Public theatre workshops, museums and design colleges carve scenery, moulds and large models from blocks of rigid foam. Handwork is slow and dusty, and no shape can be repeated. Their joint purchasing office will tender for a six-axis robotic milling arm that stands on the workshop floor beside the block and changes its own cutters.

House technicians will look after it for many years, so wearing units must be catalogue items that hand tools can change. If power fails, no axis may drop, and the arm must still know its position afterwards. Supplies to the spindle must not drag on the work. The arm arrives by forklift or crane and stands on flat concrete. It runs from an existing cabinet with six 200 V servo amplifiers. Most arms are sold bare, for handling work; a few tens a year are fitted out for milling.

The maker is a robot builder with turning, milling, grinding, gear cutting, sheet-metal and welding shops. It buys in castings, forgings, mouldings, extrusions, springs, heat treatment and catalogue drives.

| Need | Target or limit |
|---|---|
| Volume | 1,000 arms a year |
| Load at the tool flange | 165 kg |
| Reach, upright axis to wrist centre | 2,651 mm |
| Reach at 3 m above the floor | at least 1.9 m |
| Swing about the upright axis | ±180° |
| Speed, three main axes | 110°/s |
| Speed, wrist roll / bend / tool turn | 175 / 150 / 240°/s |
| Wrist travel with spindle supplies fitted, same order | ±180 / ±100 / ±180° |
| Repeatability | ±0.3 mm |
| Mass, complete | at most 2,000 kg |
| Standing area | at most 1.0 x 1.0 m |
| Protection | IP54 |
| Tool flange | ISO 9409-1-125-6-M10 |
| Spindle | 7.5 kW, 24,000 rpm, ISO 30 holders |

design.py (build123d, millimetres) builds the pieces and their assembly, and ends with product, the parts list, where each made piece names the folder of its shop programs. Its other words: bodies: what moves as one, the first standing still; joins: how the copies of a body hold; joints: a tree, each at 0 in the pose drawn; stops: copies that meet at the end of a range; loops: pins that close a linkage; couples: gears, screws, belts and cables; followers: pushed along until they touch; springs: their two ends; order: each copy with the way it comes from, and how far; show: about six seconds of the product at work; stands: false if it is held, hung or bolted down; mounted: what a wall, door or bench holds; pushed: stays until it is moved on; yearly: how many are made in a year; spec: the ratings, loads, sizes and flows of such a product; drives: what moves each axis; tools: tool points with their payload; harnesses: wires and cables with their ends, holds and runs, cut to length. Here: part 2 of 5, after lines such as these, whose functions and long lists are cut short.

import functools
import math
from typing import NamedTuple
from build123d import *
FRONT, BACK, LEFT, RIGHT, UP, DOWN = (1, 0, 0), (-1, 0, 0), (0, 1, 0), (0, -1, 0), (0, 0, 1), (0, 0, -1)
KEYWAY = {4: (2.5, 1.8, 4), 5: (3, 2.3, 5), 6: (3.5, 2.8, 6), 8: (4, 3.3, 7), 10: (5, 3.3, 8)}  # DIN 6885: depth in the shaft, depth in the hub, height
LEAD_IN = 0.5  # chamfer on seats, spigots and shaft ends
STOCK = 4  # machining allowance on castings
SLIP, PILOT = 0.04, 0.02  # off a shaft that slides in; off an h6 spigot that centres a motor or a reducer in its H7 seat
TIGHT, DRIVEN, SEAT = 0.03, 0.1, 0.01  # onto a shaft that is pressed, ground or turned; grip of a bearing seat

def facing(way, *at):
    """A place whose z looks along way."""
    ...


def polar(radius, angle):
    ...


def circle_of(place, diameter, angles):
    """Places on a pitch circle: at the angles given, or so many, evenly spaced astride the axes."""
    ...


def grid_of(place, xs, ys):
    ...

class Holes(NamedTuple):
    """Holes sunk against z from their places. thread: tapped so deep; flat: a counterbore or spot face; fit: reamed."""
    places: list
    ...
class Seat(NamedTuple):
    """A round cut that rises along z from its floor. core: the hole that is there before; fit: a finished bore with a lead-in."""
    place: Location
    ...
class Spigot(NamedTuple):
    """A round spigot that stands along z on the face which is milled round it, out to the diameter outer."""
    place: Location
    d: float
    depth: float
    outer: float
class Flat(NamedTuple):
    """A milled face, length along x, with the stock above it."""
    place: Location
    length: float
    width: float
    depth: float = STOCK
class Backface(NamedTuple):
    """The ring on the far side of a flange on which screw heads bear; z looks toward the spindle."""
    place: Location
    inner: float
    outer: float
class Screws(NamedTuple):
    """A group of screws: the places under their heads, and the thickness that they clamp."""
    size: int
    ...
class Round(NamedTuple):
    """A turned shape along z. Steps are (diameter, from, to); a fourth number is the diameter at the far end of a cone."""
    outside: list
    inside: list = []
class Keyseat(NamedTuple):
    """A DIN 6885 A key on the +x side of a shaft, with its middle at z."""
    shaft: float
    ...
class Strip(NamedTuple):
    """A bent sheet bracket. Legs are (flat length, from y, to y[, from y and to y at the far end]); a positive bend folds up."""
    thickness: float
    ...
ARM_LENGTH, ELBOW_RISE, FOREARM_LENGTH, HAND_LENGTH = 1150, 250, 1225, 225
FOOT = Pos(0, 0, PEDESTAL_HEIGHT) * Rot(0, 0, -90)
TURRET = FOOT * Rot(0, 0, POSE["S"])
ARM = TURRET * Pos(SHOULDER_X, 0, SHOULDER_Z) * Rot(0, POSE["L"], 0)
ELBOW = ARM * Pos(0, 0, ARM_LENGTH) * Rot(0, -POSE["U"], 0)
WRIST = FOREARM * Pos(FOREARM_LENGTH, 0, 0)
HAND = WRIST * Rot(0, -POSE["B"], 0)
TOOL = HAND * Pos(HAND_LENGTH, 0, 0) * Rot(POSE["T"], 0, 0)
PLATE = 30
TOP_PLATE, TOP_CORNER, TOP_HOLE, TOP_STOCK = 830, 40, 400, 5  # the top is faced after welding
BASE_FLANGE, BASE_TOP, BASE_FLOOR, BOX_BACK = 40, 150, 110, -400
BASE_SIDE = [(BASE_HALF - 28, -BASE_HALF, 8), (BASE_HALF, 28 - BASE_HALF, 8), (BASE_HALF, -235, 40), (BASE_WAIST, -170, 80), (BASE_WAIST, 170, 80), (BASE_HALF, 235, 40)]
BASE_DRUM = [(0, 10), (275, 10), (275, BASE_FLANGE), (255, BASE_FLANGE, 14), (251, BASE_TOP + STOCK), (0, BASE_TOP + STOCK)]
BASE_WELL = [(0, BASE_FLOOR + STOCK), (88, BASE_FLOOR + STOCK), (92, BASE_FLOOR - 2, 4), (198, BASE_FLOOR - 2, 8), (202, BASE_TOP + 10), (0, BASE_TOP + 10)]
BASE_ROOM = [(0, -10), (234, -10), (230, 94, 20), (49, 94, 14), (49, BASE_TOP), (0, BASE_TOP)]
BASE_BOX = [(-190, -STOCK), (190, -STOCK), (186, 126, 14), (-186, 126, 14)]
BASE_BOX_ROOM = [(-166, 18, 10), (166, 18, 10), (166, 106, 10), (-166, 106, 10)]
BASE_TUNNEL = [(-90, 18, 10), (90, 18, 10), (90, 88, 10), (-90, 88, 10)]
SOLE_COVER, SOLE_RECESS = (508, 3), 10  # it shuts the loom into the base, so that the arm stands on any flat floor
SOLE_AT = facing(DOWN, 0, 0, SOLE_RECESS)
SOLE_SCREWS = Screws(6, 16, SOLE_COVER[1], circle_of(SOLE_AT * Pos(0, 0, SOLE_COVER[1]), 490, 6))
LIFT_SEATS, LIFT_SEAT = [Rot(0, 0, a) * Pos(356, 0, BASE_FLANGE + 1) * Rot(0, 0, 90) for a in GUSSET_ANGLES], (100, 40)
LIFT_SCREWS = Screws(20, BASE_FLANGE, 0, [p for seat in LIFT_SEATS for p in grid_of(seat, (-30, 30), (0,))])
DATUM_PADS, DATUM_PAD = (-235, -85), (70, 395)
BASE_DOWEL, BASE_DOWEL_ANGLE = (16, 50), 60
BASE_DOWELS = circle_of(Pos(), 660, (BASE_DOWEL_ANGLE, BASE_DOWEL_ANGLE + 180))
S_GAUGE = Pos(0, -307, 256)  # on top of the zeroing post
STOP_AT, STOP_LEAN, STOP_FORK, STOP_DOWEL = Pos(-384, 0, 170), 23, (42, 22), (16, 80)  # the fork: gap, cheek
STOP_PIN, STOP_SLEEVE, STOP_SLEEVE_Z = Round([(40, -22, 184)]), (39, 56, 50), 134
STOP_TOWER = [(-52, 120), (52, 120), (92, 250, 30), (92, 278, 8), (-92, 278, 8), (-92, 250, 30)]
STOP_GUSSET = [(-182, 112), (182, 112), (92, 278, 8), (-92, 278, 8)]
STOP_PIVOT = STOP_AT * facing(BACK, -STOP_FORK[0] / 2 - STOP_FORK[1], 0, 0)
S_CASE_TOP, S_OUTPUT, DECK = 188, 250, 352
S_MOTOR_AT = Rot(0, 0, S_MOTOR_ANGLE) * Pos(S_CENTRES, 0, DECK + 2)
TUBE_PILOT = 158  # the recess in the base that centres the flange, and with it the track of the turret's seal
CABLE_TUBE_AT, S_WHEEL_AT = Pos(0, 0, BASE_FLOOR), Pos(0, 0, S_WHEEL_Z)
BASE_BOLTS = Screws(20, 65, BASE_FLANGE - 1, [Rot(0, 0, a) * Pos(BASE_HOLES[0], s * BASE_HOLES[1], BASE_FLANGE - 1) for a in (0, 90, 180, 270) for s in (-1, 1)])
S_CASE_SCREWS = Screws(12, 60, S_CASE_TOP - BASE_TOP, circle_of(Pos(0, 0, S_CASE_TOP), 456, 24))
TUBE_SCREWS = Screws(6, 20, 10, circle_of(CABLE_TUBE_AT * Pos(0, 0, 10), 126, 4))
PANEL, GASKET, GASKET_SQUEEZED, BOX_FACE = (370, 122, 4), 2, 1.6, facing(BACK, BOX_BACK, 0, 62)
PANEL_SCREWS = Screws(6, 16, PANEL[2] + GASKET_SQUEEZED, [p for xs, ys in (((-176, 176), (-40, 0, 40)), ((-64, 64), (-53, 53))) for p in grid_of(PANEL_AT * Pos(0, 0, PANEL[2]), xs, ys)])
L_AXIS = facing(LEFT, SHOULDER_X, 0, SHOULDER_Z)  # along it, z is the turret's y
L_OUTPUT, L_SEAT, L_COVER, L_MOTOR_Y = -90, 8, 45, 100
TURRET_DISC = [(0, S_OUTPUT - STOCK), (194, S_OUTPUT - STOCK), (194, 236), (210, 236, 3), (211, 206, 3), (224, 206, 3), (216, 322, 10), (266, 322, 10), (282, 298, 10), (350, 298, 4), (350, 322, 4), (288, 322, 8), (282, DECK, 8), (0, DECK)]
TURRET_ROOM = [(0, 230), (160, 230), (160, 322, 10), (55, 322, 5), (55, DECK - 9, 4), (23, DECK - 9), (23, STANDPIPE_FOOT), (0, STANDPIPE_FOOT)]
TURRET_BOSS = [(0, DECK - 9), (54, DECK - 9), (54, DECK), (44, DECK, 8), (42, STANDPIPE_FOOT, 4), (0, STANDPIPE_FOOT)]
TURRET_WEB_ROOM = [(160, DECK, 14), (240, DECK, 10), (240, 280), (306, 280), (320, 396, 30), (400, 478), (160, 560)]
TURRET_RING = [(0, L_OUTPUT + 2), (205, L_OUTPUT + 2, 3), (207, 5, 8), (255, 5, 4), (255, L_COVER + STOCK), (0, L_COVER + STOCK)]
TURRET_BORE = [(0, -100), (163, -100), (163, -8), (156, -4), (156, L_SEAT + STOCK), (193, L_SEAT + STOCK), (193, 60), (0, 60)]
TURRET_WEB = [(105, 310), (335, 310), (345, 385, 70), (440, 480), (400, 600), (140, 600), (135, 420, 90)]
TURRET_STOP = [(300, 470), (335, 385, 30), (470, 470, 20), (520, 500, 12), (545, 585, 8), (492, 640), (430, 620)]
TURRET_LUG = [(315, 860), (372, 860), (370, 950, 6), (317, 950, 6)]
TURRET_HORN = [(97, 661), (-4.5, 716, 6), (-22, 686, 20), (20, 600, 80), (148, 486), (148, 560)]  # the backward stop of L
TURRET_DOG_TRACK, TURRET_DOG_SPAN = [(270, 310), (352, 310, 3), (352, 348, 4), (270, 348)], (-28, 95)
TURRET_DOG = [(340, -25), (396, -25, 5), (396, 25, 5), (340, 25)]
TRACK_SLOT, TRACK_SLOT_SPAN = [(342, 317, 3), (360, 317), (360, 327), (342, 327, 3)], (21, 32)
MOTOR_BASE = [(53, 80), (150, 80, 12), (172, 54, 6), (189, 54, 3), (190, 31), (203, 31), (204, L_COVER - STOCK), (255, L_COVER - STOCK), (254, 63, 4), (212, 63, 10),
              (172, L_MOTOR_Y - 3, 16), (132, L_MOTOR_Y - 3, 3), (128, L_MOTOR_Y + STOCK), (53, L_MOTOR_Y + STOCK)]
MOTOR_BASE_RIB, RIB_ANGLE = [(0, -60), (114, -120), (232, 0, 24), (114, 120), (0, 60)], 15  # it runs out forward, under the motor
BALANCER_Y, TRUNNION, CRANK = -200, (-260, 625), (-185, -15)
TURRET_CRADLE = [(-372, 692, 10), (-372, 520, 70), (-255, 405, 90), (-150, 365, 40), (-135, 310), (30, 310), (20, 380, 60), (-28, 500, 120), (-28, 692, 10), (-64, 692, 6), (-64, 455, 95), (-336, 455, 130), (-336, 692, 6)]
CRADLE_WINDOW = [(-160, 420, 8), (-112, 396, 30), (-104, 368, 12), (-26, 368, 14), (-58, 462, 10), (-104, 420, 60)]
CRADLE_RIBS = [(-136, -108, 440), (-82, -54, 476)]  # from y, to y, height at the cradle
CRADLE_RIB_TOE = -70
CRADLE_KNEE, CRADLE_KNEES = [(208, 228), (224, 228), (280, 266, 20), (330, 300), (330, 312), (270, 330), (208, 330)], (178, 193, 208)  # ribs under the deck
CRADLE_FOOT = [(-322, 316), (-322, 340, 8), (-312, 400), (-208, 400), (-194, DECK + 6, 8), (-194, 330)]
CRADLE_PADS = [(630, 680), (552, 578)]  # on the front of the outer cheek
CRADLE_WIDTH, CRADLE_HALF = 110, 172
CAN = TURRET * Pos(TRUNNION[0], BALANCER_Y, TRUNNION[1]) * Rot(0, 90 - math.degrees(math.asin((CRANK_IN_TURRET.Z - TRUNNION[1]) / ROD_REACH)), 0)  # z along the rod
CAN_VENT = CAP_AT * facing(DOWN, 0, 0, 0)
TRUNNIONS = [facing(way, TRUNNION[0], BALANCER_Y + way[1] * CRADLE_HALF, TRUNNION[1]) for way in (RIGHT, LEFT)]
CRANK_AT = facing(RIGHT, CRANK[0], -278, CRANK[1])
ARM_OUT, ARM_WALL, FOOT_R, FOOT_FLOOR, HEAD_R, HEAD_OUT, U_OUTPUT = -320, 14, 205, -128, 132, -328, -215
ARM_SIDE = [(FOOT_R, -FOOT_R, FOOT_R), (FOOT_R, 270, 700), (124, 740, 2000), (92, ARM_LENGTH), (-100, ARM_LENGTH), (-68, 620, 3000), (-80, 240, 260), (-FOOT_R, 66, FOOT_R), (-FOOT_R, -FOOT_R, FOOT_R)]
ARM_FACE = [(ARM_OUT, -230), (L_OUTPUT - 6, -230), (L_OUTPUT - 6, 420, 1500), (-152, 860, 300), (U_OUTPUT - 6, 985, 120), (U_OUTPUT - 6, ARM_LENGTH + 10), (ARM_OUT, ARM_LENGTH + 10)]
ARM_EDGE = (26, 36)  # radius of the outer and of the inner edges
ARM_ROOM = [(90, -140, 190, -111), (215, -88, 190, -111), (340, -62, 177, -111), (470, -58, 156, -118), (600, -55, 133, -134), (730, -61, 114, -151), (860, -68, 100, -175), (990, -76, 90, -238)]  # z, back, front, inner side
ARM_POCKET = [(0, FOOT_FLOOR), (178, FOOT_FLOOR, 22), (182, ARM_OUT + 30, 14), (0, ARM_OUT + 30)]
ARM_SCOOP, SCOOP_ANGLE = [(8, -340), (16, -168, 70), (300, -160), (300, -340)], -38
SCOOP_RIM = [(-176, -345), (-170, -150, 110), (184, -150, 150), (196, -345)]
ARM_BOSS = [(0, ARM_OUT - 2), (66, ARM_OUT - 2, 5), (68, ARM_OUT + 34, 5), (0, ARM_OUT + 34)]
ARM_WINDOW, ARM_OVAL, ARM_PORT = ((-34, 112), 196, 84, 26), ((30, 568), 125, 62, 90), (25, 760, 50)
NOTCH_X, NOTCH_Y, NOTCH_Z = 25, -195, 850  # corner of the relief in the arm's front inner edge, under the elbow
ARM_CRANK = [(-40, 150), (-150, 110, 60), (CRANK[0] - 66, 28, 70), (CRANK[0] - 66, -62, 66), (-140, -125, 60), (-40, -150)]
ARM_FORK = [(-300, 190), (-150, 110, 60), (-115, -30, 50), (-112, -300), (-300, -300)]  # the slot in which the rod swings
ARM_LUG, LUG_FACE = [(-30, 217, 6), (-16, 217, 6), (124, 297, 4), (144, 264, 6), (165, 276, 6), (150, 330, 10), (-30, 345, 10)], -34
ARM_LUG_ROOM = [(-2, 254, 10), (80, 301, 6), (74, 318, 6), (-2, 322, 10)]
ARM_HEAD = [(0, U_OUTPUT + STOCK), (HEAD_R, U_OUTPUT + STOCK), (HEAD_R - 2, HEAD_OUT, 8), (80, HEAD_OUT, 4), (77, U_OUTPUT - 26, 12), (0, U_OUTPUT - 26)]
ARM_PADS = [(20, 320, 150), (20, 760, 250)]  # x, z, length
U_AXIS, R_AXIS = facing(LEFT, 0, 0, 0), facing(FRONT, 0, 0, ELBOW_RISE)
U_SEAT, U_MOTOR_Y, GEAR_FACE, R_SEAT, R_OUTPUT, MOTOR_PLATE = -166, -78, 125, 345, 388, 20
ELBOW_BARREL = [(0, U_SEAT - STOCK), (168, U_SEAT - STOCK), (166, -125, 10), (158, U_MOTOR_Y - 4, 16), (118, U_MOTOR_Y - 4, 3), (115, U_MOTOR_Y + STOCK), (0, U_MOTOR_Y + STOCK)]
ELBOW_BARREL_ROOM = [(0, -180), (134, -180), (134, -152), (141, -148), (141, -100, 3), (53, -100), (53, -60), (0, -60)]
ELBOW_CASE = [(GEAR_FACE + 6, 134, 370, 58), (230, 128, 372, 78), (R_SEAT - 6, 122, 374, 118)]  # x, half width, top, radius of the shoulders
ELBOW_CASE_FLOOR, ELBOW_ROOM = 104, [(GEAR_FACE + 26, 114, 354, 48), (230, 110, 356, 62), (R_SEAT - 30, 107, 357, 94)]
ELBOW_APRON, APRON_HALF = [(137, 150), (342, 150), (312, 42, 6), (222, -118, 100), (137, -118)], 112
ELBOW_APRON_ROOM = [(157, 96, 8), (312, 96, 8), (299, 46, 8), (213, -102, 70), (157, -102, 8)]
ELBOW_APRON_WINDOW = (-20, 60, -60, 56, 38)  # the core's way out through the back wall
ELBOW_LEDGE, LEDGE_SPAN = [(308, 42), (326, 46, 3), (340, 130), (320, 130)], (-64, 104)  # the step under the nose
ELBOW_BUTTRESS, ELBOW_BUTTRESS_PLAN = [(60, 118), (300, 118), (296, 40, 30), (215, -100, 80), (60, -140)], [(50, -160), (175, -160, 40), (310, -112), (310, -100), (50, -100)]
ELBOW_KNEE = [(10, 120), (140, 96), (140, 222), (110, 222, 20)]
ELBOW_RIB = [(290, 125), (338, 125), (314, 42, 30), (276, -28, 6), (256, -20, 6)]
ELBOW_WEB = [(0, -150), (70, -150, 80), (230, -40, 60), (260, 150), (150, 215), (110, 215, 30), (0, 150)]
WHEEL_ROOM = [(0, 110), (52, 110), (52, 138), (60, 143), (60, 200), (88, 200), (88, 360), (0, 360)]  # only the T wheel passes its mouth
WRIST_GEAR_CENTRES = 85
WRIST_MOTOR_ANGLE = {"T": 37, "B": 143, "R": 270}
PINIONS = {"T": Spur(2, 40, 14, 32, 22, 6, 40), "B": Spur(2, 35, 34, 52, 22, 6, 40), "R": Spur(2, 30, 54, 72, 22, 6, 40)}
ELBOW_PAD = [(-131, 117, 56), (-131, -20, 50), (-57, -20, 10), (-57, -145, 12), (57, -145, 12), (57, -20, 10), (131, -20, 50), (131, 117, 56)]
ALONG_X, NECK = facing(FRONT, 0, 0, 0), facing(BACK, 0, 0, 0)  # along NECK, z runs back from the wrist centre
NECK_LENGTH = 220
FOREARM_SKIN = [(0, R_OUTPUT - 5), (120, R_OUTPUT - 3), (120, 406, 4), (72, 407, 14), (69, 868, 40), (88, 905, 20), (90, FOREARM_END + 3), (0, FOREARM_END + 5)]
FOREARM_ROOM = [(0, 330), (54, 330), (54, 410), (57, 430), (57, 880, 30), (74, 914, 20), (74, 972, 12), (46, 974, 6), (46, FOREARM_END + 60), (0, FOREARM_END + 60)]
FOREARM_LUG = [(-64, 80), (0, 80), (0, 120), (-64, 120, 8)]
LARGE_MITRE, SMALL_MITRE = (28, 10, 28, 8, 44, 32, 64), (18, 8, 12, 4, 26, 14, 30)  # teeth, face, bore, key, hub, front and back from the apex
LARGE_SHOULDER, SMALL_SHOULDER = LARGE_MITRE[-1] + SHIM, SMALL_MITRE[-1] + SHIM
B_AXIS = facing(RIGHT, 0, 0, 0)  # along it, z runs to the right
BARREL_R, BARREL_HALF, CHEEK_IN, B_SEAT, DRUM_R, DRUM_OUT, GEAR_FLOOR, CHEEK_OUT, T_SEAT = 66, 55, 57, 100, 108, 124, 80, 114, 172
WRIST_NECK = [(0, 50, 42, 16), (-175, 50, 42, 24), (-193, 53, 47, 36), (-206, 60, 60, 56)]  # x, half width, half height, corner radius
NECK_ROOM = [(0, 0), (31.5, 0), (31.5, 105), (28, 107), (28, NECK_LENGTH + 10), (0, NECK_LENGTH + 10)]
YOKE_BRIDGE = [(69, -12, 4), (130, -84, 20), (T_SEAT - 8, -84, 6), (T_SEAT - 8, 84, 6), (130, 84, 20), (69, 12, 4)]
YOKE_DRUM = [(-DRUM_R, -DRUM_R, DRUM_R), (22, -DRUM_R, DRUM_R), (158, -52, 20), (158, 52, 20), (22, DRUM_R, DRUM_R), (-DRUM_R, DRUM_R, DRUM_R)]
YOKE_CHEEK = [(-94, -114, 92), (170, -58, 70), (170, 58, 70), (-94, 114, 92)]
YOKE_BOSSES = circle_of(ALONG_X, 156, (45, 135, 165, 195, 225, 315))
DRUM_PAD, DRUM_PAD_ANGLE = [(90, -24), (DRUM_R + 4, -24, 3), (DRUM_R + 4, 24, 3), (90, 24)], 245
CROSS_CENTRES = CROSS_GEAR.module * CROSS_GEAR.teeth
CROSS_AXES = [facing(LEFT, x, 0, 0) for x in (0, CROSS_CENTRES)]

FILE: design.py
B_CARRIER = Round([(72 - PILOT, BARREL_HALF - 2, BARREL_HALF), (127.8, BARREL_HALF, 79.9), (117.8, 79.9, 98.1), (127.8, 98.1, 121)], [(46, BARREL_HALF - 2, 66), (40, 66, 121)])
B_INPUT = Round([(28 - PILOT, 33, LARGE_SHOULDER), (39.9, LARGE_SHOULDER, 120), (25, 120, 136)])
MITRE_WASHER, MITRE_WASHER_AT = (8.4, 34, 3), facing(DOWN, 0, 0, LARGE_MITRE[-2])
MITRE_SCREW = Screws(8, 20, MITRE_WASHER[2] + 1, [MITRE_WASHER_AT * Pos(0, 0, MITRE_WASHER[2])])
DRUM_COVER = Round([(2 * DRUM_R - 2, DRUM_OUT, DRUM_OUT + 9), (182, DRUM_OUT + 9, DRUM_OUT + 20, 170)], [(160, DRUM_OUT, DRUM_OUT + 13)])
CHEEK_COVER, CHEEK_COVER_AT = 8, facing(LEFT, 0, CHEEK_OUT, 0)
T_OUTPUT, T_AXIS = 200, ALONG_X * Pos(0, 0, -HAND_LENGTH)
T_CASE = Round([(132 - PILOT, 138, T_SEAT), (172, T_SEAT, 186), (128, 186, 197)], [(106, 138, 160), (94, 160, 180), (106, 180, 197)])
T_CARRIER = Round([(105.8, 137, 159.9), (93.8, 159.9, 180.1), (105.8, 180.1, T_OUTPUT), (36 - PILOT, T_OUTPUT, T_OUTPUT + 5)], [(28, 137, 185)])
T_INPUT = Round([(12 + TIGHT, 14, SMALL_SHOULDER), (27.9, SMALL_SHOULDER, 84.9)])
# Through the grease outlet in the middle of the T reducer's output, an anvil pin backs the input while its mitre is pressed on
T_PORT = Holes([Pos(0, 0, T_CARRIER.outside[-1][2])], 10, 20, flat=True, pitch=1)
TOOL_FLANGE = Round([(160, T_OUTPUT - HAND_LENGTH, 0)], [(36, T_OUTPUT - HAND_LENGTH, -16), (80, -16, 0)])  # ISO 9409-1-125-6-M10: 8 of the recess are free over the screw heads
CENTRING_RING = Round([(80 - PILOT, -7, 0), (84 + DRIVEN, 0, 9)], [(66, -7, 9)])  # the spindle plate's spigot
B_CASE_SCREWS = Screws(8, 30, 14, circle_of(B_AXIS * Pos(0, 0, B_SEAT + 14), 171, 12))
B_OUTPUT_SCREWS = Screws(10, 85, 66, circle_of(B_AXIS * Pos(0, 0, BARREL_HALF + 66), 100, [g + 27 * (k - 2.5) for g in (90, 270) for k in range(6)]))
B_OUTPUT_HOLES = B_OUTPUT_SCREWS.tapped()._replace(thread=21.5, depth=25)  # cut with a bottoming tap, they stop short of the neck's bore
DRUM_SCREWS = Screws(5, 12, 3, circle_of(B_AXIS * Pos(0, 0, DRUM_OUT + 3), 202, 8))
CARTRIDGE_SCREWS = Screws(5, 16, 6, [p for a in CROSS_AXES for p in circle_of(a * Pos(0, 0, GEAR_FLOOR + 6), 64, 4)])
JACKING_SCREWS = Screws(5, 6, 0, circle_of(Pos(0, 0, GEAR_FLOOR + 6), 64, (90, 270)))
CHEEK_SCREWS = Screws(5, 16, CHEEK_COVER, [facing(LEFT, x, CHEEK_OUT + CHEEK_COVER, s * z) for x, z in ((-70, 38), (0, 80), (80, 66), (148, 41)) for s in (-1, 1)])
T_CASE_SCREWS = Screws(8, 30, 14, circle_of(ALONG_X * Pos(0, 0, T_SEAT + 14), 152, 12))
FLANGE_SCREWS = Screws(8, 20, 9, circle_of(ALONG_X * Pos(0, 0, -16), 64, 12))

# ---------------------------------------------------------------- spindle and its mount
MOUNT, MOUNT_SPAN = (180, 26), (-112, 228)  # width, thickness; from and to along the spindle
SPINDLE_SQUARE, SPINDLE_CORNER = 136, 26
SPINDLE_AT = Pos(MOUNT[1] + SPINDLE_SQUARE / 2, 0, 0)
SPINDLE_BODY, SPINDLE_REAR = (-92, 118), 308
SPINDLE_NOSE = Round([(92, -221, -208, 102), (102, -208, -126, 106), (106, -126, -112), (124, -112, -92)], [(58, -221, -92)])
SPINDLE_SHAFT = Round([(56, -222, -200), (57.9, -200, -92), (70, -92, 100), (40, 100, 116)], [(31.75, -222, -174, 17.75), (17, -174, -150)])  # ISO 7388 taper, size 30
SPINDLE_BOXES = [(-58, 18, 42, 40), (26, 138, 40, 38)]  # from, to, half width, height
SPINDLE_AIR_BLOCK, BOX_LID = (-84, -58, 22, 12), 8
NOSE_SCREWS = circle_of(facing(DOWN, 0, 0, -112), 115, 8)
SPINDLE_SOCKETS = [(Pos(88, y, SPINDLE_BOXES[1][1] + 16), *shell) for y, shell in ((0, (26, 22)), (27, (15, 12)), (-27, (14, 8)))]  # power, signals, air
SPINDLE_FOOT = (76, 10, -90, 86)  # half width, thickness, from, to
RAIL, RAIL_LENGTH = [(1, 76.5), (1, 88), (0, 88), (0, 92), (30, 92), (38, 68.5), (10, 68.5), (10, 76.5)], 196  # x from the plate, y: it bears on heel and toe alone
RAILS = [Pos(MOUNT[1], 0, -12) * Rot(a, 0, 0) * Pos(0, 0, -RAIL_LENGTH / 2) for a in (0, 180)]
COLLAR, COLLAR_THICKNESS = [(0, -90, 3), (84, -90, 14), (102, -54, 3), (40, -54, 54), (40, 54, 54), (102, 54, 3), (84, 90, 14), (0, 90, 3)], 12
GLAND_PLATE, GLAND_PLATE_THICKNESS, GLAND_X = [(-60, -66, 20), (84, -66, 4), (146, -30, 14), (146, 30, 14), (84, 66, 4), (-60, 66, 20)], 5, 110
MOUNT_SCREWS = Screws(10, 30, 15, circle_of(ALONG_X * Pos(0, 0, 15), 125, 6))
MOUNT_DOWEL = ALONG_X * Pos(62.5, 0, 0)
SPINDLE_DOWELS = grid_of(ALONG_X * Pos(0, 0, MOUNT[1]), (0,), (-36, 36))
RAIL_SCREWS = Screws(6, 35, 22, grid_of(facing(FRONT, MOUNT[1] + 22, 0, -12), (-83, 83), (-75, -25, 25, 75)))
COLLAR_AT = Pos(0, 0, MOUNT_SPAN[0] - COLLAR_THICKNESS)
COLLAR_SCREWS = Screws(6, 20, 5, grid_of(facing(DOWN, MOUNT[1] / 2, 0, MOUNT_SPAN[0] - 5), (0,), (-60, 0, 60)))
SHOE_SCREWS = Screws(6, 10, 0, grid_of(COLLAR_AT * facing(DOWN, 80, 0, 0), (0,), (-74, 74)))  # they take a dust shoe
GLAND_PLATE_AT = SPINDLE_AT * Pos(0, 0, SPINDLE_REAR)
GLAND_PLATE_SCREWS = Screws(6, 16, GLAND_PLATE_THICKNESS, grid_of(Pos(0, 0, GLAND_PLATE_THICKNESS), (-44, 44), (-44, 44)))
GLAND_AT = GLAND_PLATE_AT * Pos(GLAND_X, 0, GLAND_PLATE_THICKNESS)

# ---------------------------------------------------------------- loom brackets and clips
LOOM, TAIL, BRANCH, TRUNK, CONDUIT = 48, 24, 16, 32, 39  # bundle diameters
BRACKET, CLIP_BAND, CLIP_REACH = 6, 3, 10
TRUNK_BRACKET = Strip(BRACKET, [(28, -22, 22), (62, -22, 22)], [90])  # it takes its clip outside, and is screwed in through the connector opening
TRUNK_BRACKET_AT = Location(Plane((-264, TRUNK / 2 + CLIP_REACH, 103), x_dir=DOWN, z_dir=FRONT))
TRUNK_BRACKET_SCREWS = Screws(6, 16, BRACKET, [TRUNK_BRACKET_AT * TRUNK_BRACKET.under(0, 7.5, y) for y in (-13, 13)])
POST = Strip(BRACKET, [(61, -15, 15), (35, -15, 15)], [90])
POSTS = [Pos(-16, -116, DECK), Pos(100, 190, DECK)]
POST_SCREWS = Screws(6, 16, POST.thickness, [p * POST.top(0, x, 0) for p in POSTS for x in (10, 32)])
SHOULDER_BRACKET, SHOULDER_BRACKET_AT = Strip(BRACKET, [(68, -25, 25), (32, -25, 25), (54, -25, 25)], [45, -45]), Pos(78, -192, DECK) * Rot(0, 0, -90)
SHOULDER_BRACKET_SCREWS = Screws(8, 20, BRACKET, [SHOULDER_BRACKET_AT * SHOULDER_BRACKET.top(0, x, 0) for x in (14, 48)])
LOWER_BRACKET, UPPER_BRACKET = (Strip(BRACKET, [(27, -n / 2, n / 2), (38, -n / 2, n / 2, 28 - n / 2, n / 2 - 28), (124, 28 - n / 2, n / 2 - 28)], [90, 90]) for _, _, n in ARM_PADS)
LOWER_BRACKET_AT, UPPER_BRACKET_AT = (facing(RIGHT, x + 22, ARM_OUT - 2, z) for x, z, _ in ARM_PADS)
ARM_BRACKET_SCREWS = Screws(8, 20, BRACKET, [facing(RIGHT, x + 36, ARM_OUT - 2 - BRACKET, z + s * (n / 2 - 14)) for x, z, n in ARM_PADS for s in (-1, 1)])
ELBOW_BRACKET, ELBOW_BRACKET_AT = Strip(8, [(400, 30, 70, -55, 55), (310, -55, 55, -62, 18), (145, -62, 18)], [90, 90]), facing(RIGHT, -130, -136, 180)
ELBOW_BRACKET_SCREWS = Screws(8, 20, ELBOW_BRACKET.thickness, grid_of(ELBOW_BRACKET_AT * ELBOW_BRACKET.top(0, 0, 0), (348, 378), (-24, 36)))
CHANNEL = Strip(BRACKET, [(25, -250, 250), (86, -250, 250), (25, -250, 250)], [90, 90])
CHANNEL_AT = Location(Plane((455, 136, 143), x_dir=UP, z_dir=LEFT)) * CHANNEL.leg(1).inverse()
CHANNEL_SCREWS = Screws(8, 20, BRACKET, grid_of(CHANNEL_AT * CHANNEL.top(1, 0, 0), (17, 69), (-234, -190)))
CLIPS = {  # the link, the place of the screw with x along the bundle, and the bundle's diameter
    "trunk": (FOOT, TRUNK_BRACKET_AT * TRUNK_BRACKET.under(1, 50, 0), TRUNK),
    "deck": (TURRET, POSTS[0] * POST.top(1, 19, 0, -90), TAIL),
    "branch": (TURRET, POSTS[1] * POST.top(1, 19, 0, -90), BRANCH),
    "shoulder": (TURRET, SHOULDER_BRACKET_AT * SHOULDER_BRACKET.top(2, 38, -10), LOOM),
    "arm low": (ARM, LOWER_BRACKET_AT * LOWER_BRACKET.under(2, 8, -10, -90), LOOM),
    "arm high": (ARM, UPPER_BRACKET_AT * UPPER_BRACKET.under(2, 8, -80, -90), LOOM),
    "elbow": (ELBOW, ELBOW_BRACKET_AT * ELBOW_BRACKET.top(2, 125, -10, 180), LOOM),
    "boom": (ELBOW, ELBOW_BRACKET_AT * ELBOW_BRACKET.top(1, 143, -16, 180), TAIL),
    "tail": (ELBOW, ELBOW_BRACKET_AT * ELBOW_BRACKET.top(0, 16, 50, 180), TAIL),
    "cradle": (TURRET, facing(RIGHT, TRUNNION[0], BALANCER_Y - CRADLE_HALF, 556) * Rot(0, 0, 205), CONDUIT),
    "hose low": (ARM, LOWER_BRACKET_AT * LOWER_BRACKET.under(2, 114, 20, 90), CONDUIT),
    "hose high": (ARM, UPPER_BRACKET_AT * UPPER_BRACKET.under(2, 114, -55, 90), CONDUIT),
    "hose elbow": (ELBOW, ELBOW_BRACKET_AT * ELBOW_BRACKET.top(2, 105, -16), CONDUIT),
    "hose boom": (ELBOW, ELBOW_BRACKET_AT * ELBOW_BRACKET.top(1, 94, 4, -25), CONDUIT),
    "crown": (ELBOW, Pos(262, 0, 380) * Rot(0, 0, 90), CONDUIT),
    "channel": (ELBOW, CHANNEL_AT * CHANNEL.top(1, 32, 50, -90), CONDUIT),
    "mouth": (ELBOW, CHANNEL_AT * CHANNEL.top(1, 11, 240, -24), CONDUIT),
    "pedestal": (FOOT, facing(BACK, -TOP_PLATE / 2, 270, -PLATE / 2) * Rot(0, 0, 90), CONDUIT),
}
GREASE_PLUG = Round([(10, -8, 0), (14, 0, 3)], [(5, -2, 3)])  # DIN 908 M10 x 1
GREASE_PORTS = [  # each gear room has one to pump into and one from which air and old grease leave
    (FOOT, {"base": facing(LEFT, 0, 256, 116)}),
    (TURRET, {"turret": Pos(-36, -104, DECK), "motor base": L_AXIS * Pos(0, -146, L_MOTOR_Y - 3), "motor base drain": L_AXIS * Pos(*polar(146, 60), L_MOTOR_Y - 3)}),
    (ARM, {"arm foot": facing(RIGHT, 0, FOOT_FLOOR, 0) * Pos(*polar(95, SCOOP_ANGLE)), "arm head": facing(RIGHT, 0, U_OUTPUT - 26, ARM_LENGTH)}),
    (CAN, {"can": CAN_VENT * Pos(0, 60)}),
    (ELBOW, {"elbow barrel": U_AXIS * Pos(0, 130, U_MOTOR_Y - 4), "elbow": Pos(200, 0, 378), "elbow drain": facing(LEFT, 168, 138, 136)}),
    (WRIST, {"wrist": Pos(-92, 0, 39), "wrist drain": facing(DOWN, -92, 0, -39)}),
    (HAND, {"drum": B_AXIS * Pos(58, 14, DRUM_OUT + 20), "cheek": facing(LEFT, 50, CHEEK_OUT + CHEEK_COVER, 44), "nose": Rot(135, 0, 0) * Pos(128, 0, 100)}),
    (TOOL, {"flange": T_AXIS * T_PORT.places[0]})]
PORTS = {name: place for _, places in GREASE_PORTS for name, place in places.items()}
PORT_FRAMES = {name: frame for frame, places in GREASE_PORTS for name in places}
GREASE_WAY = Holes([facing(LEFT, 126, GEAR_FLOOR, 34)], 8, 60)  # from the cheek to the last mitre pair


def clip_eye(d):
    return facing(FRONT, 0, d / 2 + CLIP_REACH, d / 2 + CLIP_BAND)


def clip_screws(*names):
    return Screws(6, 10, CLIP_BAND, [CLIPS[name][1] * Pos(0, 0, CLIP_BAND) for name in names])


# ---------------------------------------------------------------- features
SIDE_VIEW, END_VIEW = Plane.XZ, Plane.YZ  # outlines in (x, z), raised to the right; in (y, z), raised forward


def corners(points):
    """Each corner of an outline [(u, v[, radius])] as (start, middle, end, centre) of its arc; a sharp one has no centre."""
    found = []
    for before, corner, after in zip([points[-1], *points], points, [*points[1:], points[0]]):
        p = Vector(*corner[:2])
        if len(corner) == 2:
            found.append((p, p, p, None))
            continue
        a, b = (Vector(*before[:2]) - p).normalized(), (Vector(*after[:2]) - p).normalized()
        half, inward = math.acos(a.dot(b)) / 2, (a + b).normalized()
        run, centre = corner[2] / math.tan(half), p + inward * (corner[2] / math.sin(half))
        found.append((p + a * run, centre - inward * corner[2], p + b * run, centre))
    return found


def outline(points):
    arcs, edges = corners(points), []
    for (start, middle, end, centre), following in zip(arcs, [*arcs[1:], arcs[0]]):
        if centre is not None:
            edges.append(Edge.make_three_point_arc(start, middle, end))
        if (following[0] - end).length > 1e-6:
            edges.append(Edge.make_line(end, following[0]))
    return Face(Wire(edges))


def oblong(u0, u1, v0, v1, radius=0):
    return [(u, v, radius) if radius else (u, v) for u, v in ((u0, v0), (u1, v0), (u1, v1), (u0, v1))]


def centred(length, width, radius=0, place=Pos()):
    x, y, _ = place.position
    return oblong(x - length / 2, x + length / 2, y - width / 2, y + width / 2, radius)


def octagon(size, corner):
    h = size / 2
    return [(h, h - corner), (h - corner, h), (corner - h, h), (-h, h - corner), (-h, corner - h), (corner - h, -h), (h - corner, -h), (h, corner - h)]


def slab(plane, points, start, end, mode=Mode.ADD, edge=0):
    """Extrudes an outline between two levels of its plane; edge rounds both rims."""
    solid = Solid.extrude(plane.offset(start) * outline(points), plane.z_dir * (end - start))
    if edge:
        solid = solid.fillet(edge, [e for f in solid.faces().filter_by(plane) for e in f.edges()])
    add(solid, mode=mode)


def across(points, y0, y1, mode=Mode.ADD, edge=0):
    """Extrudes a side view from y0 to y1."""
    slab(SIDE_VIEW, points, -y1, -y0, mode, edge)


def revolved(profile, place=Pos(), mode=Mode.ADD, arc=360):
    """Revolves a half section [(radius, z[, corner radius])] about the z of a place."""
    add(place * Solid.revolve(Plane.XZ * outline(profile), arc, Axis.Z), mode=mode)


def disc(d, z0, z1, place=Pos(), mode=Mode.ADD):
    add(place * Solid.make_cylinder(d / 2, z1 - z0, Plane.XY.offset(z0)), mode=mode)


def contour(steps, sign, ends=(True, True)):
    """The (radius, z) points of a turned outside (sign 1) or bore (-1), with a lead-in on each square outer corner."""
    points = []
    for k, (d, z0, z1, *cone) in enumerate(steps):
        if cone:
            points += [(d / 2, z0), (cone[0] / 2, z1)]
            continue
        before = steps[k - 1][-1 if len(steps[k - 1]) > 3 else 0] if k else None
        after = steps[k + 1][0] if k + 1 < len(steps) else None
        for other, z, way, free in ((before, z0, 1, ends[0]), (after, z1, -1, ends[1])):
            proud = free if other is None else sign * (d - other) >= 3.8 * LEAD_IN
            points += [(d / 2 - sign * LEAD_IN, z), (d / 2, z + way * LEAD_IN)][::way] if proud else [(d / 2, z)]
    return [p for k, p in enumerate(points) if not k or p != points[k - 1]]


def bore_contour(shape):
    return contour(shape.inside, -1, (shape.inside[0][1] == shape.outside[0][1], shape.inside[-1][2] == shape.outside[-1][2]))


def turned(shape, place=Pos()):
    skin = contour(shape.outside, 1)
    revolved([(0, skin[0][1]), *skin, (0, skin[-1][1])], place)
    if shape.inside:
        bore = bore_contour(shape)
        revolved([(0, bore[0][1]), *bore, (0, bore[-1][1])], place, Mode.SUBTRACT)


def machine(*cuts):
    """Takes milled faces, seats, keyseats and holes out of the part, in turn."""
    for cut in cuts:
        if isinstance(cut, Flat):
            slab(Plane(cut.place), oblong(-cut.length / 2, cut.length / 2, -cut.width / 2, cut.width / 2, 10), 0, cut.depth, Mode.SUBTRACT)
        elif isinstance(cut, Keyseat):
            slab(Plane(cut.place()), oblong(-cut.length / 2, cut.length / 2, -cut.width / 2, cut.width / 2, cut.width / 2), 0, cut.width, Mode.SUBTRACT)
        elif isinstance(cut, Backface):
            revolved(oblong(cut.inner / 2, cut.outer / 2 + 1, -STOCK, 0), cut.place, Mode.SUBTRACT)
        elif isinstance(cut, Spigot):
            revolved(oblong(cut.d / 2, cut.outer / 2, 0, cut.depth), cut.place, Mode.SUBTRACT)
        elif isinstance(cut, Seat):
            r = cut.d / 2
            mouth = [(r, cut.depth - LEAD_IN), (r + LEAD_IN, cut.depth)] if cut.fit else [(r, cut.depth)]
            revolved([(0, 0), (r, 0), *mouth, (0, cut.depth)], cut.place, Mode.SUBTRACT)
        else:
            r = round(cut.d - cut.pitch, 1) / 2 if cut.thread else cut.d / 2
            mouth = [(cut.d / 2, 0), (cut.d / 2, -cut.thread), (r, -cut.thread)] if cut.thread else [(r, 0)]
            point = 0 if cut.flat else r * math.tan(math.radians(20))
            hole = Solid.revolve(Plane.XZ * outline([(0, 0), *mouth, (r, -cut.depth), (0, -cut.depth - point)]), 360, Axis.Z)
            add([p * hole for p in cut.places], mode=Mode.SUBTRACT)


def keyway(bore, width, z0, z1):
    slab(Plane.XY, oblong(0, bore / 2 + KEYWAY[width][1], -width / 2, width / 2), z0, z1, Mode.SUBTRACT)


def fitted_key(key):
    """The key that comes in the shaft of a bought unit."""
    slab(Plane(key.place()), oblong(-key.length / 2, key.length / 2, -key.width / 2, key.width / 2, key.width / 2), 0, KEYWAY[key.width][2])


def flank(module, teeth, backlash, dedendum=1.25, addendum=1):
    """(radius, half angle of the tooth) from root to tip of a 20 degree involute."""
    pitch, pressure = module * teeth / 2, math.radians(20)
    base, root, tip = pitch * math.cos(pressure), pitch - dedendum * module, pitch + addendum * module
    start = max(base, root)

    def half(r):
        roll = math.acos(min(base / r, 1))
        return math.degrees((math.pi * module - 2 * backlash) / (4 * pitch) + math.tan(pressure) - pressure - math.tan(roll) + roll)
    return [(r, half(r)) for r in ([root] if root < base else []) + [start, 0.55 * start + 0.45 * tip, tip]]


def toothed(side, teeth):
    edges = []
    for k in range(teeth):
        rising, falling = ([polar(r, k * 360 / teeth + s * a) for r, a in side] for s in (-1, 1))
        for points in (rising, falling):
            edges += [Edge.make_line(*points[:2])] if len(side) > 3 else []
            edges.append(Edge.make_three_point_arc(*points[-3:]))
        edges += [Edge.make_line(rising[-1], falling[-1]), Edge.make_line(falling[0], polar(side[0][0], (k + 1) * 360 / teeth - side[0][1]))]
    return Face(Wire(edges))


def bent(strip):
    t, r = strip.thickness, strip.radius()
    for k, (length, y0, y1, *far) in enumerate(strip.legs):
        y2, y3 = far or (y0, y1)
        first, last = (5,) * (k == 0), (5,) * (k == len(strip.bends))
        slab(Plane(strip.leg(k)), [(0, y0, *first), (length, y2, *last), (length, y3, *last), (0, y1, *first)], 0, t)
        if not last:
            up = strip.bends[k] > 0
            section = END_VIEW.offset(length) * outline(oblong(y2, y3, 0, t))
            add(strip.leg(k) * Solid.revolve(section, abs(strip.bends[k]), Axis((length, 0, r + t if up else -r), RIGHT if up else LEFT)))


def make_turned(shape, *cuts):
    with BuildPart() as piece:
        turned(shape)
        machine(*cuts)
    return piece.part


def make_machined(casting, cuts):
    with BuildPart() as piece:
        add(casting)
        machine(*cuts)
    return piece.part


def make_plate(points, thickness, *cuts):
    with BuildPart() as plate:
        slab(Plane.XY, points, 0, thickness)
        machine(*cuts)
    return plate.part


def make_bracket(strip, *cuts):
    with BuildPart() as bracket:
        bent(strip)
        machine(*cuts)
    return bracket.part


# ---------------------------------------------------------------- castings, as they leave the sand
@functools.cache
def base_casting():
    flange = [(*tuple((Rot(0, 0, a) * Pos(x, y)).position)[:2], r) for a in (0, 90, 180, 270) for x, y, r in BASE_SIDE]
    (gap, cheek), middle, pin = STOP_FORK, STOP_AT.position.X, STOP_PIN.outside[0][0] / 2
    flare, apex = 200 * math.tan(math.radians(STOP_LEAN)), STOP_AT.position.Z - pin / math.sin(math.radians(STOP_LEAN))
    with BuildPart() as tower:
        slab(END_VIEW, STOP_TOWER, middle - gap / 2 - cheek, middle + gap / 2)
        slab(END_VIEW, STOP_GUSSET, middle + gap / 2, middle + gap / 2 + cheek)
        across([(BOX_BACK, 100), (BOX_BACK, 132), (BOX_BACK - 8, 132), (BOX_BACK - 40, 152), (BOX_BACK - 40, 100)], -100, 100, Mode.SUBTRACT)
        slab(END_VIEW, [(0, apex, pin), (flare, apex + 200), (-flare, apex + 200)], middle - gap / 2, middle + gap / 2, Mode.SUBTRACT)
        slab(END_VIEW, oblong(-34, 34, 136, 174, 6), middle - gap / 2, middle + gap / 2, Mode.SUBTRACT)  # room for the pin's heel
        slab(END_VIEW, oblong(-14, 14, 136, 152, 6), middle - gap - cheek, middle, Mode.SUBTRACT)  # a way out for dust
    with BuildPart() as base:
        slab(Plane.XY, flange, -STOCK, BASE_FLANGE)
        fillet(base.edges().group_by(Axis.Z)[-1], 4)
        for x in DATUM_PADS:
            slab(Plane.XY, oblong(x - DATUM_PAD[0] / 2, x + DATUM_PAD[0] / 2, -DATUM_PAD[1], -330, 5), -STOCK, BASE_FLANGE + 4)
        for seat in LIFT_SEATS:
            slab(Plane(seat), centred(*LIFT_SEAT, 10), -10, STOCK - 1)
        slab(END_VIEW, BASE_BOX, BOX_BACK - STOCK, -120)
        add(tower.part)
        slab(END_VIEW, BASE_BOX_ROOM, BOX_BACK - 10, -130, Mode.SUBTRACT)
        revolved(BASE_DRUM)
        slab(Plane.XY, oblong(-24, 24, -330, -284, 6), 20, S_GAUGE.position.Z)  # zeroing post
        slab(END_VIEW, [(-290, 20), (-240, 20), (-240, 135), (-290, 135)], -9, 9)
        revolved(BASE_WELL, mode=Mode.SUBTRACT)
        revolved(BASE_ROOM, mode=Mode.SUBTRACT)
        slab(END_VIEW, BASE_TUNNEL, -300, -180, Mode.SUBTRACT)
        slab(Plane(TRUNK_BRACKET_AT), oblong(-6, 15, -26, 26), BRACKET, 36)  # pad over the tunnel
        revolved([(0, 0), (11, 0, 2), (13, -10), (0, -10)], PORTS["base"])
    return base.part

@functools.cache
def turret_casting():
    front = TRUNNION[0] + CRADLE_WIDTH / 2
    with BuildPart() as room:
        across(TURRET_WEB_ROOM, -58, 18)
        disc(2 * 188, -100, 100, L_AXIS, Mode.SUBTRACT)
        disc(2 * 206, -10, 100, L_AXIS, Mode.SUBTRACT)
    with BuildPart() as turret:
        slab(END_VIEW, TURRET_CRADLE, TRUNNION[0] - CRADLE_WIDTH / 2, TRUNNION[0] + CRADLE_WIDTH / 2, edge=5)
        across(CRADLE_FOOT, -138, 34, edge=3)
        for z0, z1 in CRADLE_PADS:
            across(oblong(front - 12, front + 22, z0, z1, 5), BALANCER_Y - CRADLE_HALF + 1, BALANCER_Y - CRADLE_HALF + 35, edge=3)
        slab(END_VIEW, CRADLE_WINDOW, TRUNNION[0] - CRADLE_WIDTH, front - 26, Mode.SUBTRACT)
        revolved(TURRET_DISC)
        revolved(TURRET_BOSS)
        for y0, y1, top in CRADLE_RIBS:
            across([(front - 12, DECK - 12), (CRADLE_RIB_TOE, DECK - 12), (front + 50, DECK + 50, 120), (front - 12, top)], y0, y1, edge=5)
        for angle in CRADLE_KNEES:
            slab(Plane(Rot(0, 0, angle) * SIDE_VIEW.location), CRADLE_KNEE, -12, 12)
        revolved(TURRET_DOG_TRACK, Rot(0, 0, TURRET_DOG_SPAN[0]), arc=TURRET_DOG_SPAN[1] - TURRET_DOG_SPAN[0])
        revolved(TRACK_SLOT, Rot(0, 0, TRACK_SLOT_SPAN[0]), Mode.SUBTRACT, TRACK_SLOT_SPAN[1] - TRACK_SLOT_SPAN[0])
        across(TURRET_WEB, -80, 40, edge=10)
        revolved(TURRET_RING, L_AXIS)
        slab(Plane.XY, TURRET_DOG, 318, 348)
        across(TURRET_STOP, -84, -36, edge=5)
        across(TURRET_HORN, -84, -36, edge=5)
        across(TURRET_LUG, 7, 42, edge=3)
        for place in TRUNNIONS:
            disc(98, -10, STOCK, place)
            disc(42, -40, STOCK, place, Mode.SUBTRACT)
        slab(Plane(S_MOTOR_AT), oblong(-88, 90, -90, 90, 14), -10, STOCK)
        revolved(TURRET_BORE, L_AXIS, Mode.SUBTRACT)
        revolved(TURRET_ROOM, mode=Mode.SUBTRACT)
        add(room.part, mode=Mode.SUBTRACT)
        disc(78, -120, 10, S_MOTOR_AT, Mode.SUBTRACT)
    return turret.part


@functools.cache
def motor_base_casting():
    with BuildPart() as cover:
        extrude(Plane(Pos(0, 0, 60) * Rot(0, 0, RIB_ANGLE)) * outline(MOTOR_BASE_RIB), L_MOTOR_Y - 63, dir=UP, taper=3)
        revolved([(0, L_COVER), (180, L_COVER), (180, 60), (140, 90), (140, L_MOTOR_Y), (0, L_MOTOR_Y)], mode=Mode.SUBTRACT)
        revolved(MOTOR_BASE)
    return cover.part


@functools.cache
def lower_arm_casting():
    head = U_AXIS * Pos(0, -ARM_LENGTH)
    scoop = Plane((0, 0, 0), x_dir=(polar(1, SCOOP_ANGLE)[0], 0, polar(1, SCOOP_ANGLE)[1]), z_dir=(-polar(1, SCOOP_ANGLE)[1], 0, polar(1, SCOOP_ANGLE)[0]))
    with BuildPart() as mouth:
        slab(scoop, ARM_SCOOP, -260, 260)
        slab(Plane((0, 0, 0), x_dir=scoop.z_dir, z_dir=-scoop.x_dir), SCOOP_RIM, -300, 0, Mode.INTERSECT)
    with BuildPart() as room:
        sections = [Plane.XY.offset(z) * outline(oblong(x0, x1, ARM_OUT + ARM_WALL, y1, 24)) for z, x0, x1, y1 in ARM_ROOM]
        loft(sections)
        extrude(sections[-1], 80, dir=UP)
        across(ARM_LUG_ROOM, -130, -56)
        disc(2 * FOOT_R - 10, ARM_OUT, 0, U_AXIS, Mode.SUBTRACT)
        slab(scoop, oblong(0, 300, ARM_OUT, 0), 0, SCOOP_RIM[-1][0] + ARM_WALL, Mode.SUBTRACT)
        disc(2 * HEAD_R - 24, ARM_OUT, 0, head, Mode.SUBTRACT)
        across(oblong(NOTCH_X - ARM_WALL, FOOT_R, NOTCH_Z - ARM_WALL, ARM_LENGTH, 30), NOTCH_Y - ARM_WALL, 0, Mode.SUBTRACT, edge=22)
    with BuildPart() as arm:
        across(ARM_SIDE, ARM_OUT, L_OUTPUT)
        slab(END_VIEW, ARM_FACE, -300, 300, Mode.INTERSECT)
        flanks = [f for f in arm.faces() if abs(f.normal_at().Y) < 1e-3 and f.center().Z < ARM_LENGTH - 1]
        rims = [e for f in flanks for e in f.edges() if abs(e.tangent_at(0.5).Y) < 0.99]
        fillet([e for e in rims if e.center().Y > ARM_OUT + 1], ARM_EDGE[1])
        fillet([e for e in arm.faces().sort_by(Axis.Y)[0].edges() if e.center().Z < ARM_LENGTH - 1], ARM_EDGE[0])
        across(oblong(NOTCH_X, FOOT_R, NOTCH_Z, ARM_LENGTH, 16), NOTCH_Y, 0, Mode.SUBTRACT, edge=8)
        revolved([(0, L_OUTPUT + STOCK), (FOOT_R + 2, L_OUTPUT + STOCK), (FOOT_R + 2, -135, 60), (FOOT_R - 6, -158), (0, -158)], U_AXIS)
        across(ARM_CRANK, CRANK_AT.position.Y + 2, -112, edge=8)
        across(ARM_LUG, -110, LUG_FACE, edge=5)
        disc(190, HEAD_OUT, U_OUTPUT, head, Mode.SUBTRACT)
        revolved(ARM_HEAD, head)
        revolved(ARM_POCKET, U_AXIS, Mode.SUBTRACT)
        add(mouth.part, mode=Mode.SUBTRACT)
        revolved(ARM_BOSS, U_AXIS)
        disc(72, ARM_OUT - 2, L_OUTPUT + STOCK, U_AXIS, Mode.SUBTRACT)
        disc(136, STOCK, 60, CRANK_AT, Mode.SUBTRACT)
        disc(124, -160, STOCK, CRANK_AT)
        disc(42, -200, STOCK, CRANK_AT, Mode.SUBTRACT)
        across(ARM_FORK, BALANCER_Y - 32, BALANCER_Y + 32, Mode.SUBTRACT)
        for x, z, length in ARM_PADS:
            across(oblong(x, x + 56, z - length / 2, z + length / 2, 8), ARM_OUT - 2 - STOCK, ARM_OUT + 10)
        add(room.part, mode=Mode.SUBTRACT)
        for (at, length, width, turn), depth in ((ARM_WINDOW, 40), (ARM_OVAL, 25)):
            with BuildSketch(SIDE_VIEW.offset(-ARM_OUT)):
                with Locations(at):
                    SlotOverall(length, width, rotation=turn)
            extrude(amount=-depth, mode=Mode.SUBTRACT)
        disc(ARM_PORT[2], -200, -100, facing(LEFT, ARM_PORT[0], 0, ARM_PORT[1]), Mode.SUBTRACT)
    return arm.part


@functools.cache
def elbow_housing_casting():
    def case(stations, floor):
        return [END_VIEW.offset(x) * outline([(-half, floor, 24), (half, floor, 24), (half, top, r), (-half, top, r)]) for x, half, top, r in stations]
    with BuildPart() as buttress:
        across(ELBOW_BUTTRESS, U_SEAT, 0)
        slab(Plane.XY, ELBOW_BUTTRESS_PLAN, -200, 200, Mode.INTERSECT)
    with BuildPart() as housing:
        across(ELBOW_APRON, -APRON_HALF, APRON_HALF)
        slab(END_VIEW, [(-APRON_HALF - 1, 160), (-APRON_HALF - 1, -119), (APRON_HALF + 1, -119, 60), (APRON_HALF + 1, 160)], 100, 400, Mode.INTERSECT)
        loft(case(ELBOW_CASE, ELBOW_CASE_FLOOR))
        across(ELBOW_WEB, -126, -96, edge=8)
        add(buttress.part)
        across(ELBOW_RIB, -128, -100, edge=4)
        across(ELBOW_LEDGE, *LEDGE_SPAN, edge=2)
        across(ELBOW_KNEE, -124, -72, edge=5)
        across(ELBOW_APRON_ROOM, -100, 84, Mode.SUBTRACT, edge=6)
        slab(END_VIEW, oblong(*ELBOW_APRON_WINDOW), 120, 170, Mode.SUBTRACT)
        revolved(ELBOW_BARREL, U_AXIS)
        revolved([(0, 290), (116, 290), (126, 318, 20), (126, R_SEAT + STOCK), (0, R_SEAT + STOCK)], R_AXIS)
        slab(Plane(R_AXIS), ELBOW_PAD, GEAR_FACE - STOCK, GEAR_FACE + 12)
        across(oblong(205, 280, 130, 235, 10), -136 - STOCK, 136 + STOCK)  # pads for the loom bracket and the channel
        for place in (CLIPS["crown"][1], PORTS["elbow"], PORTS["elbow drain"]):
            revolved([(0, 0), (14, 0, 2), (16, -16), (0, -16)], place)
        loft(case(ELBOW_ROOM, ELBOW_CASE_FLOOR + 14), mode=Mode.SUBTRACT)
        revolved(ELBOW_BARREL_ROOM, U_AXIS, Mode.SUBTRACT)
        revolved(WHEEL_ROOM, R_AXIS, Mode.SUBTRACT)
        for name, angle in WRIST_MOTOR_ANGLE.items():
            room = PINIONS[name].teeth + 7
            revolved([(0, 110), (room, 110), (room, 200, 12), (0, 200)], R_AXIS * Pos(*polar(WRIST_GEAR_CENTRES, angle)), Mode.SUBTRACT)
    return housing.part


@functools.cache
def forearm_casting():
    with BuildPart() as forearm:
        revolved(FOREARM_SKIN)
        slab(Plane.XY, FOREARM_LUG, R_OUTPUT + 1, R_OUTPUT + 15)
        revolved(FOREARM_ROOM, mode=Mode.SUBTRACT)
    return forearm.part


@functools.cache
def wrist_barrel_casting():
    with BuildPart() as barrel:
        loft([END_VIEW.offset(x) * outline(oblong(-w, w, -h, h, r)) for x, w, h, r in WRIST_NECK], ruled=True)
        disc(2 * BARREL_R, -BARREL_HALF - STOCK, BARREL_HALF + STOCK, B_AXIS)
        revolved([(0, NECK_LENGTH - 20), (90, NECK_LENGTH - 20, 5), (90, NECK_LENGTH + STOCK), (0, NECK_LENGTH + STOCK)], NECK)
        disc(66, -70, 70, B_AXIS, Mode.SUBTRACT)
        revolved(NECK_ROOM, NECK, Mode.SUBTRACT)
        for name in ("wrist", "wrist drain"):  # the plugs lie flush, as the yoke swings over them
            disc(18, 0, 5, PORTS[name], Mode.SUBTRACT)
    return barrel.part


@functools.cache
def wrist_yoke_casting():
    with BuildPart() as yoke:
        across(YOKE_DRUM, -DRUM_OUT - STOCK, -CHEEK_IN)
        revolved([(DRUM_R + 1, DRUM_OUT + 10), (DRUM_R + 1, 98, 20), (175, 62), (200, 62), (200, DRUM_OUT + 10)], B_AXIS, Mode.SUBTRACT)
        across(YOKE_BRIDGE, -CHEEK_IN - 8, CHEEK_IN + 8, edge=3)
        slab(Plane(B_AXIS * Rot(0, 0, DRUM_PAD_ANGLE)), DRUM_PAD, 72, DRUM_OUT - 6)
        across(YOKE_CHEEK, CHEEK_IN, CHEEK_OUT + STOCK)
        revolved([(0, 112), (62, 112), (88, 136, 14), (88, T_SEAT + STOCK), (0, T_SEAT + STOCK)], ALONG_X)
        for place in YOKE_BOSSES:
            revolved([(0, 124), (17, 124, 8), (17, T_SEAT + STOCK), (0, T_SEAT + STOCK)], place)
        revolved([(0, 0), (10, 0, 2), (12, -26), (0, -26)], PORTS["nose"])
        revolved([(0, 50), (79, 50), (79, 82), (72, 86), (72, B_SEAT + STOCK), (91, B_SEAT + STOCK), (91, 140), (0, 140)], B_AXIS, Mode.SUBTRACT)
        across(oblong(-56, CROSS_CENTRES + 56, -56, 56, 56), GEAR_FLOOR + STOCK, 130, Mode.SUBTRACT)
        revolved([(0, 79), (16, 79, 8), (44, 112, 12), (44, 134), (62, 134, 3), (62, 190), (0, 190)], ALONG_X, Mode.SUBTRACT)
    return yoke.part


# ---------------------------------------------------------------- what is machined on each piece
def port(*places):
    """Grease ports, M10 x 1."""
    return Holes(list(places), 10, 26, 12, pitch=1)


def gauge(place, d, depth):
    """A reamed zeroing hole: with its axis at zero, it lines up with its mate across the joint, and a gauge goes into both."""
    return Holes([place], d, depth, fit=True)


def motor_seat(place, motor, core):
    return Seat(place * Pos(0, 0, -6), motor.spigot, 6, core, True)


HEAD_AXIS = U_AXIS * Pos(0, -ARM_LENGTH)
BASE_CUTS = [
    Flat(facing(DOWN, -10, -8, 0), 800, 800), Seat(Pos(0, 0, BASE_TOP), 510, STOCK, 396), Seat(Pos(0, 0, BASE_TOP - 26), 410, 26, 396, True),
    Seat(CABLE_TUBE_AT, TUBE_PILOT, STOCK, 90, True), S_CASE_SCREWS.tapped(), TUBE_SCREWS.tapped(16), BASE_BOLTS.sunk(6), BASE_BOLTS.clear(),
    Holes([p * Rot(180, 0, 0) for p in BASE_DOWELS], BASE_DOWEL[0], BASE_FLANGE + 2, fit=True), gauge(S_GAUGE, 10, 24), Flat(BOX_FACE, 396, 140), PANEL_SCREWS.tapped(),
    Seat(SOLE_AT, SOLE_COVER[0] + 2, SOLE_RECESS, 464), SOLE_SCREWS.tapped(), *(Flat(seat, LIFT_SEAT[0] + 8, LIFT_SEAT[1] + 8) for seat in LIFT_SEATS), LIFT_SCREWS.tapped(),
    TRUNK_BRACKET_SCREWS.tapped(), Holes([STOP_PIVOT], STOP_DOWEL[0], STOP_DOWEL[1] + 10, fit=True), port(PORTS["base"])._replace(depth=64)]
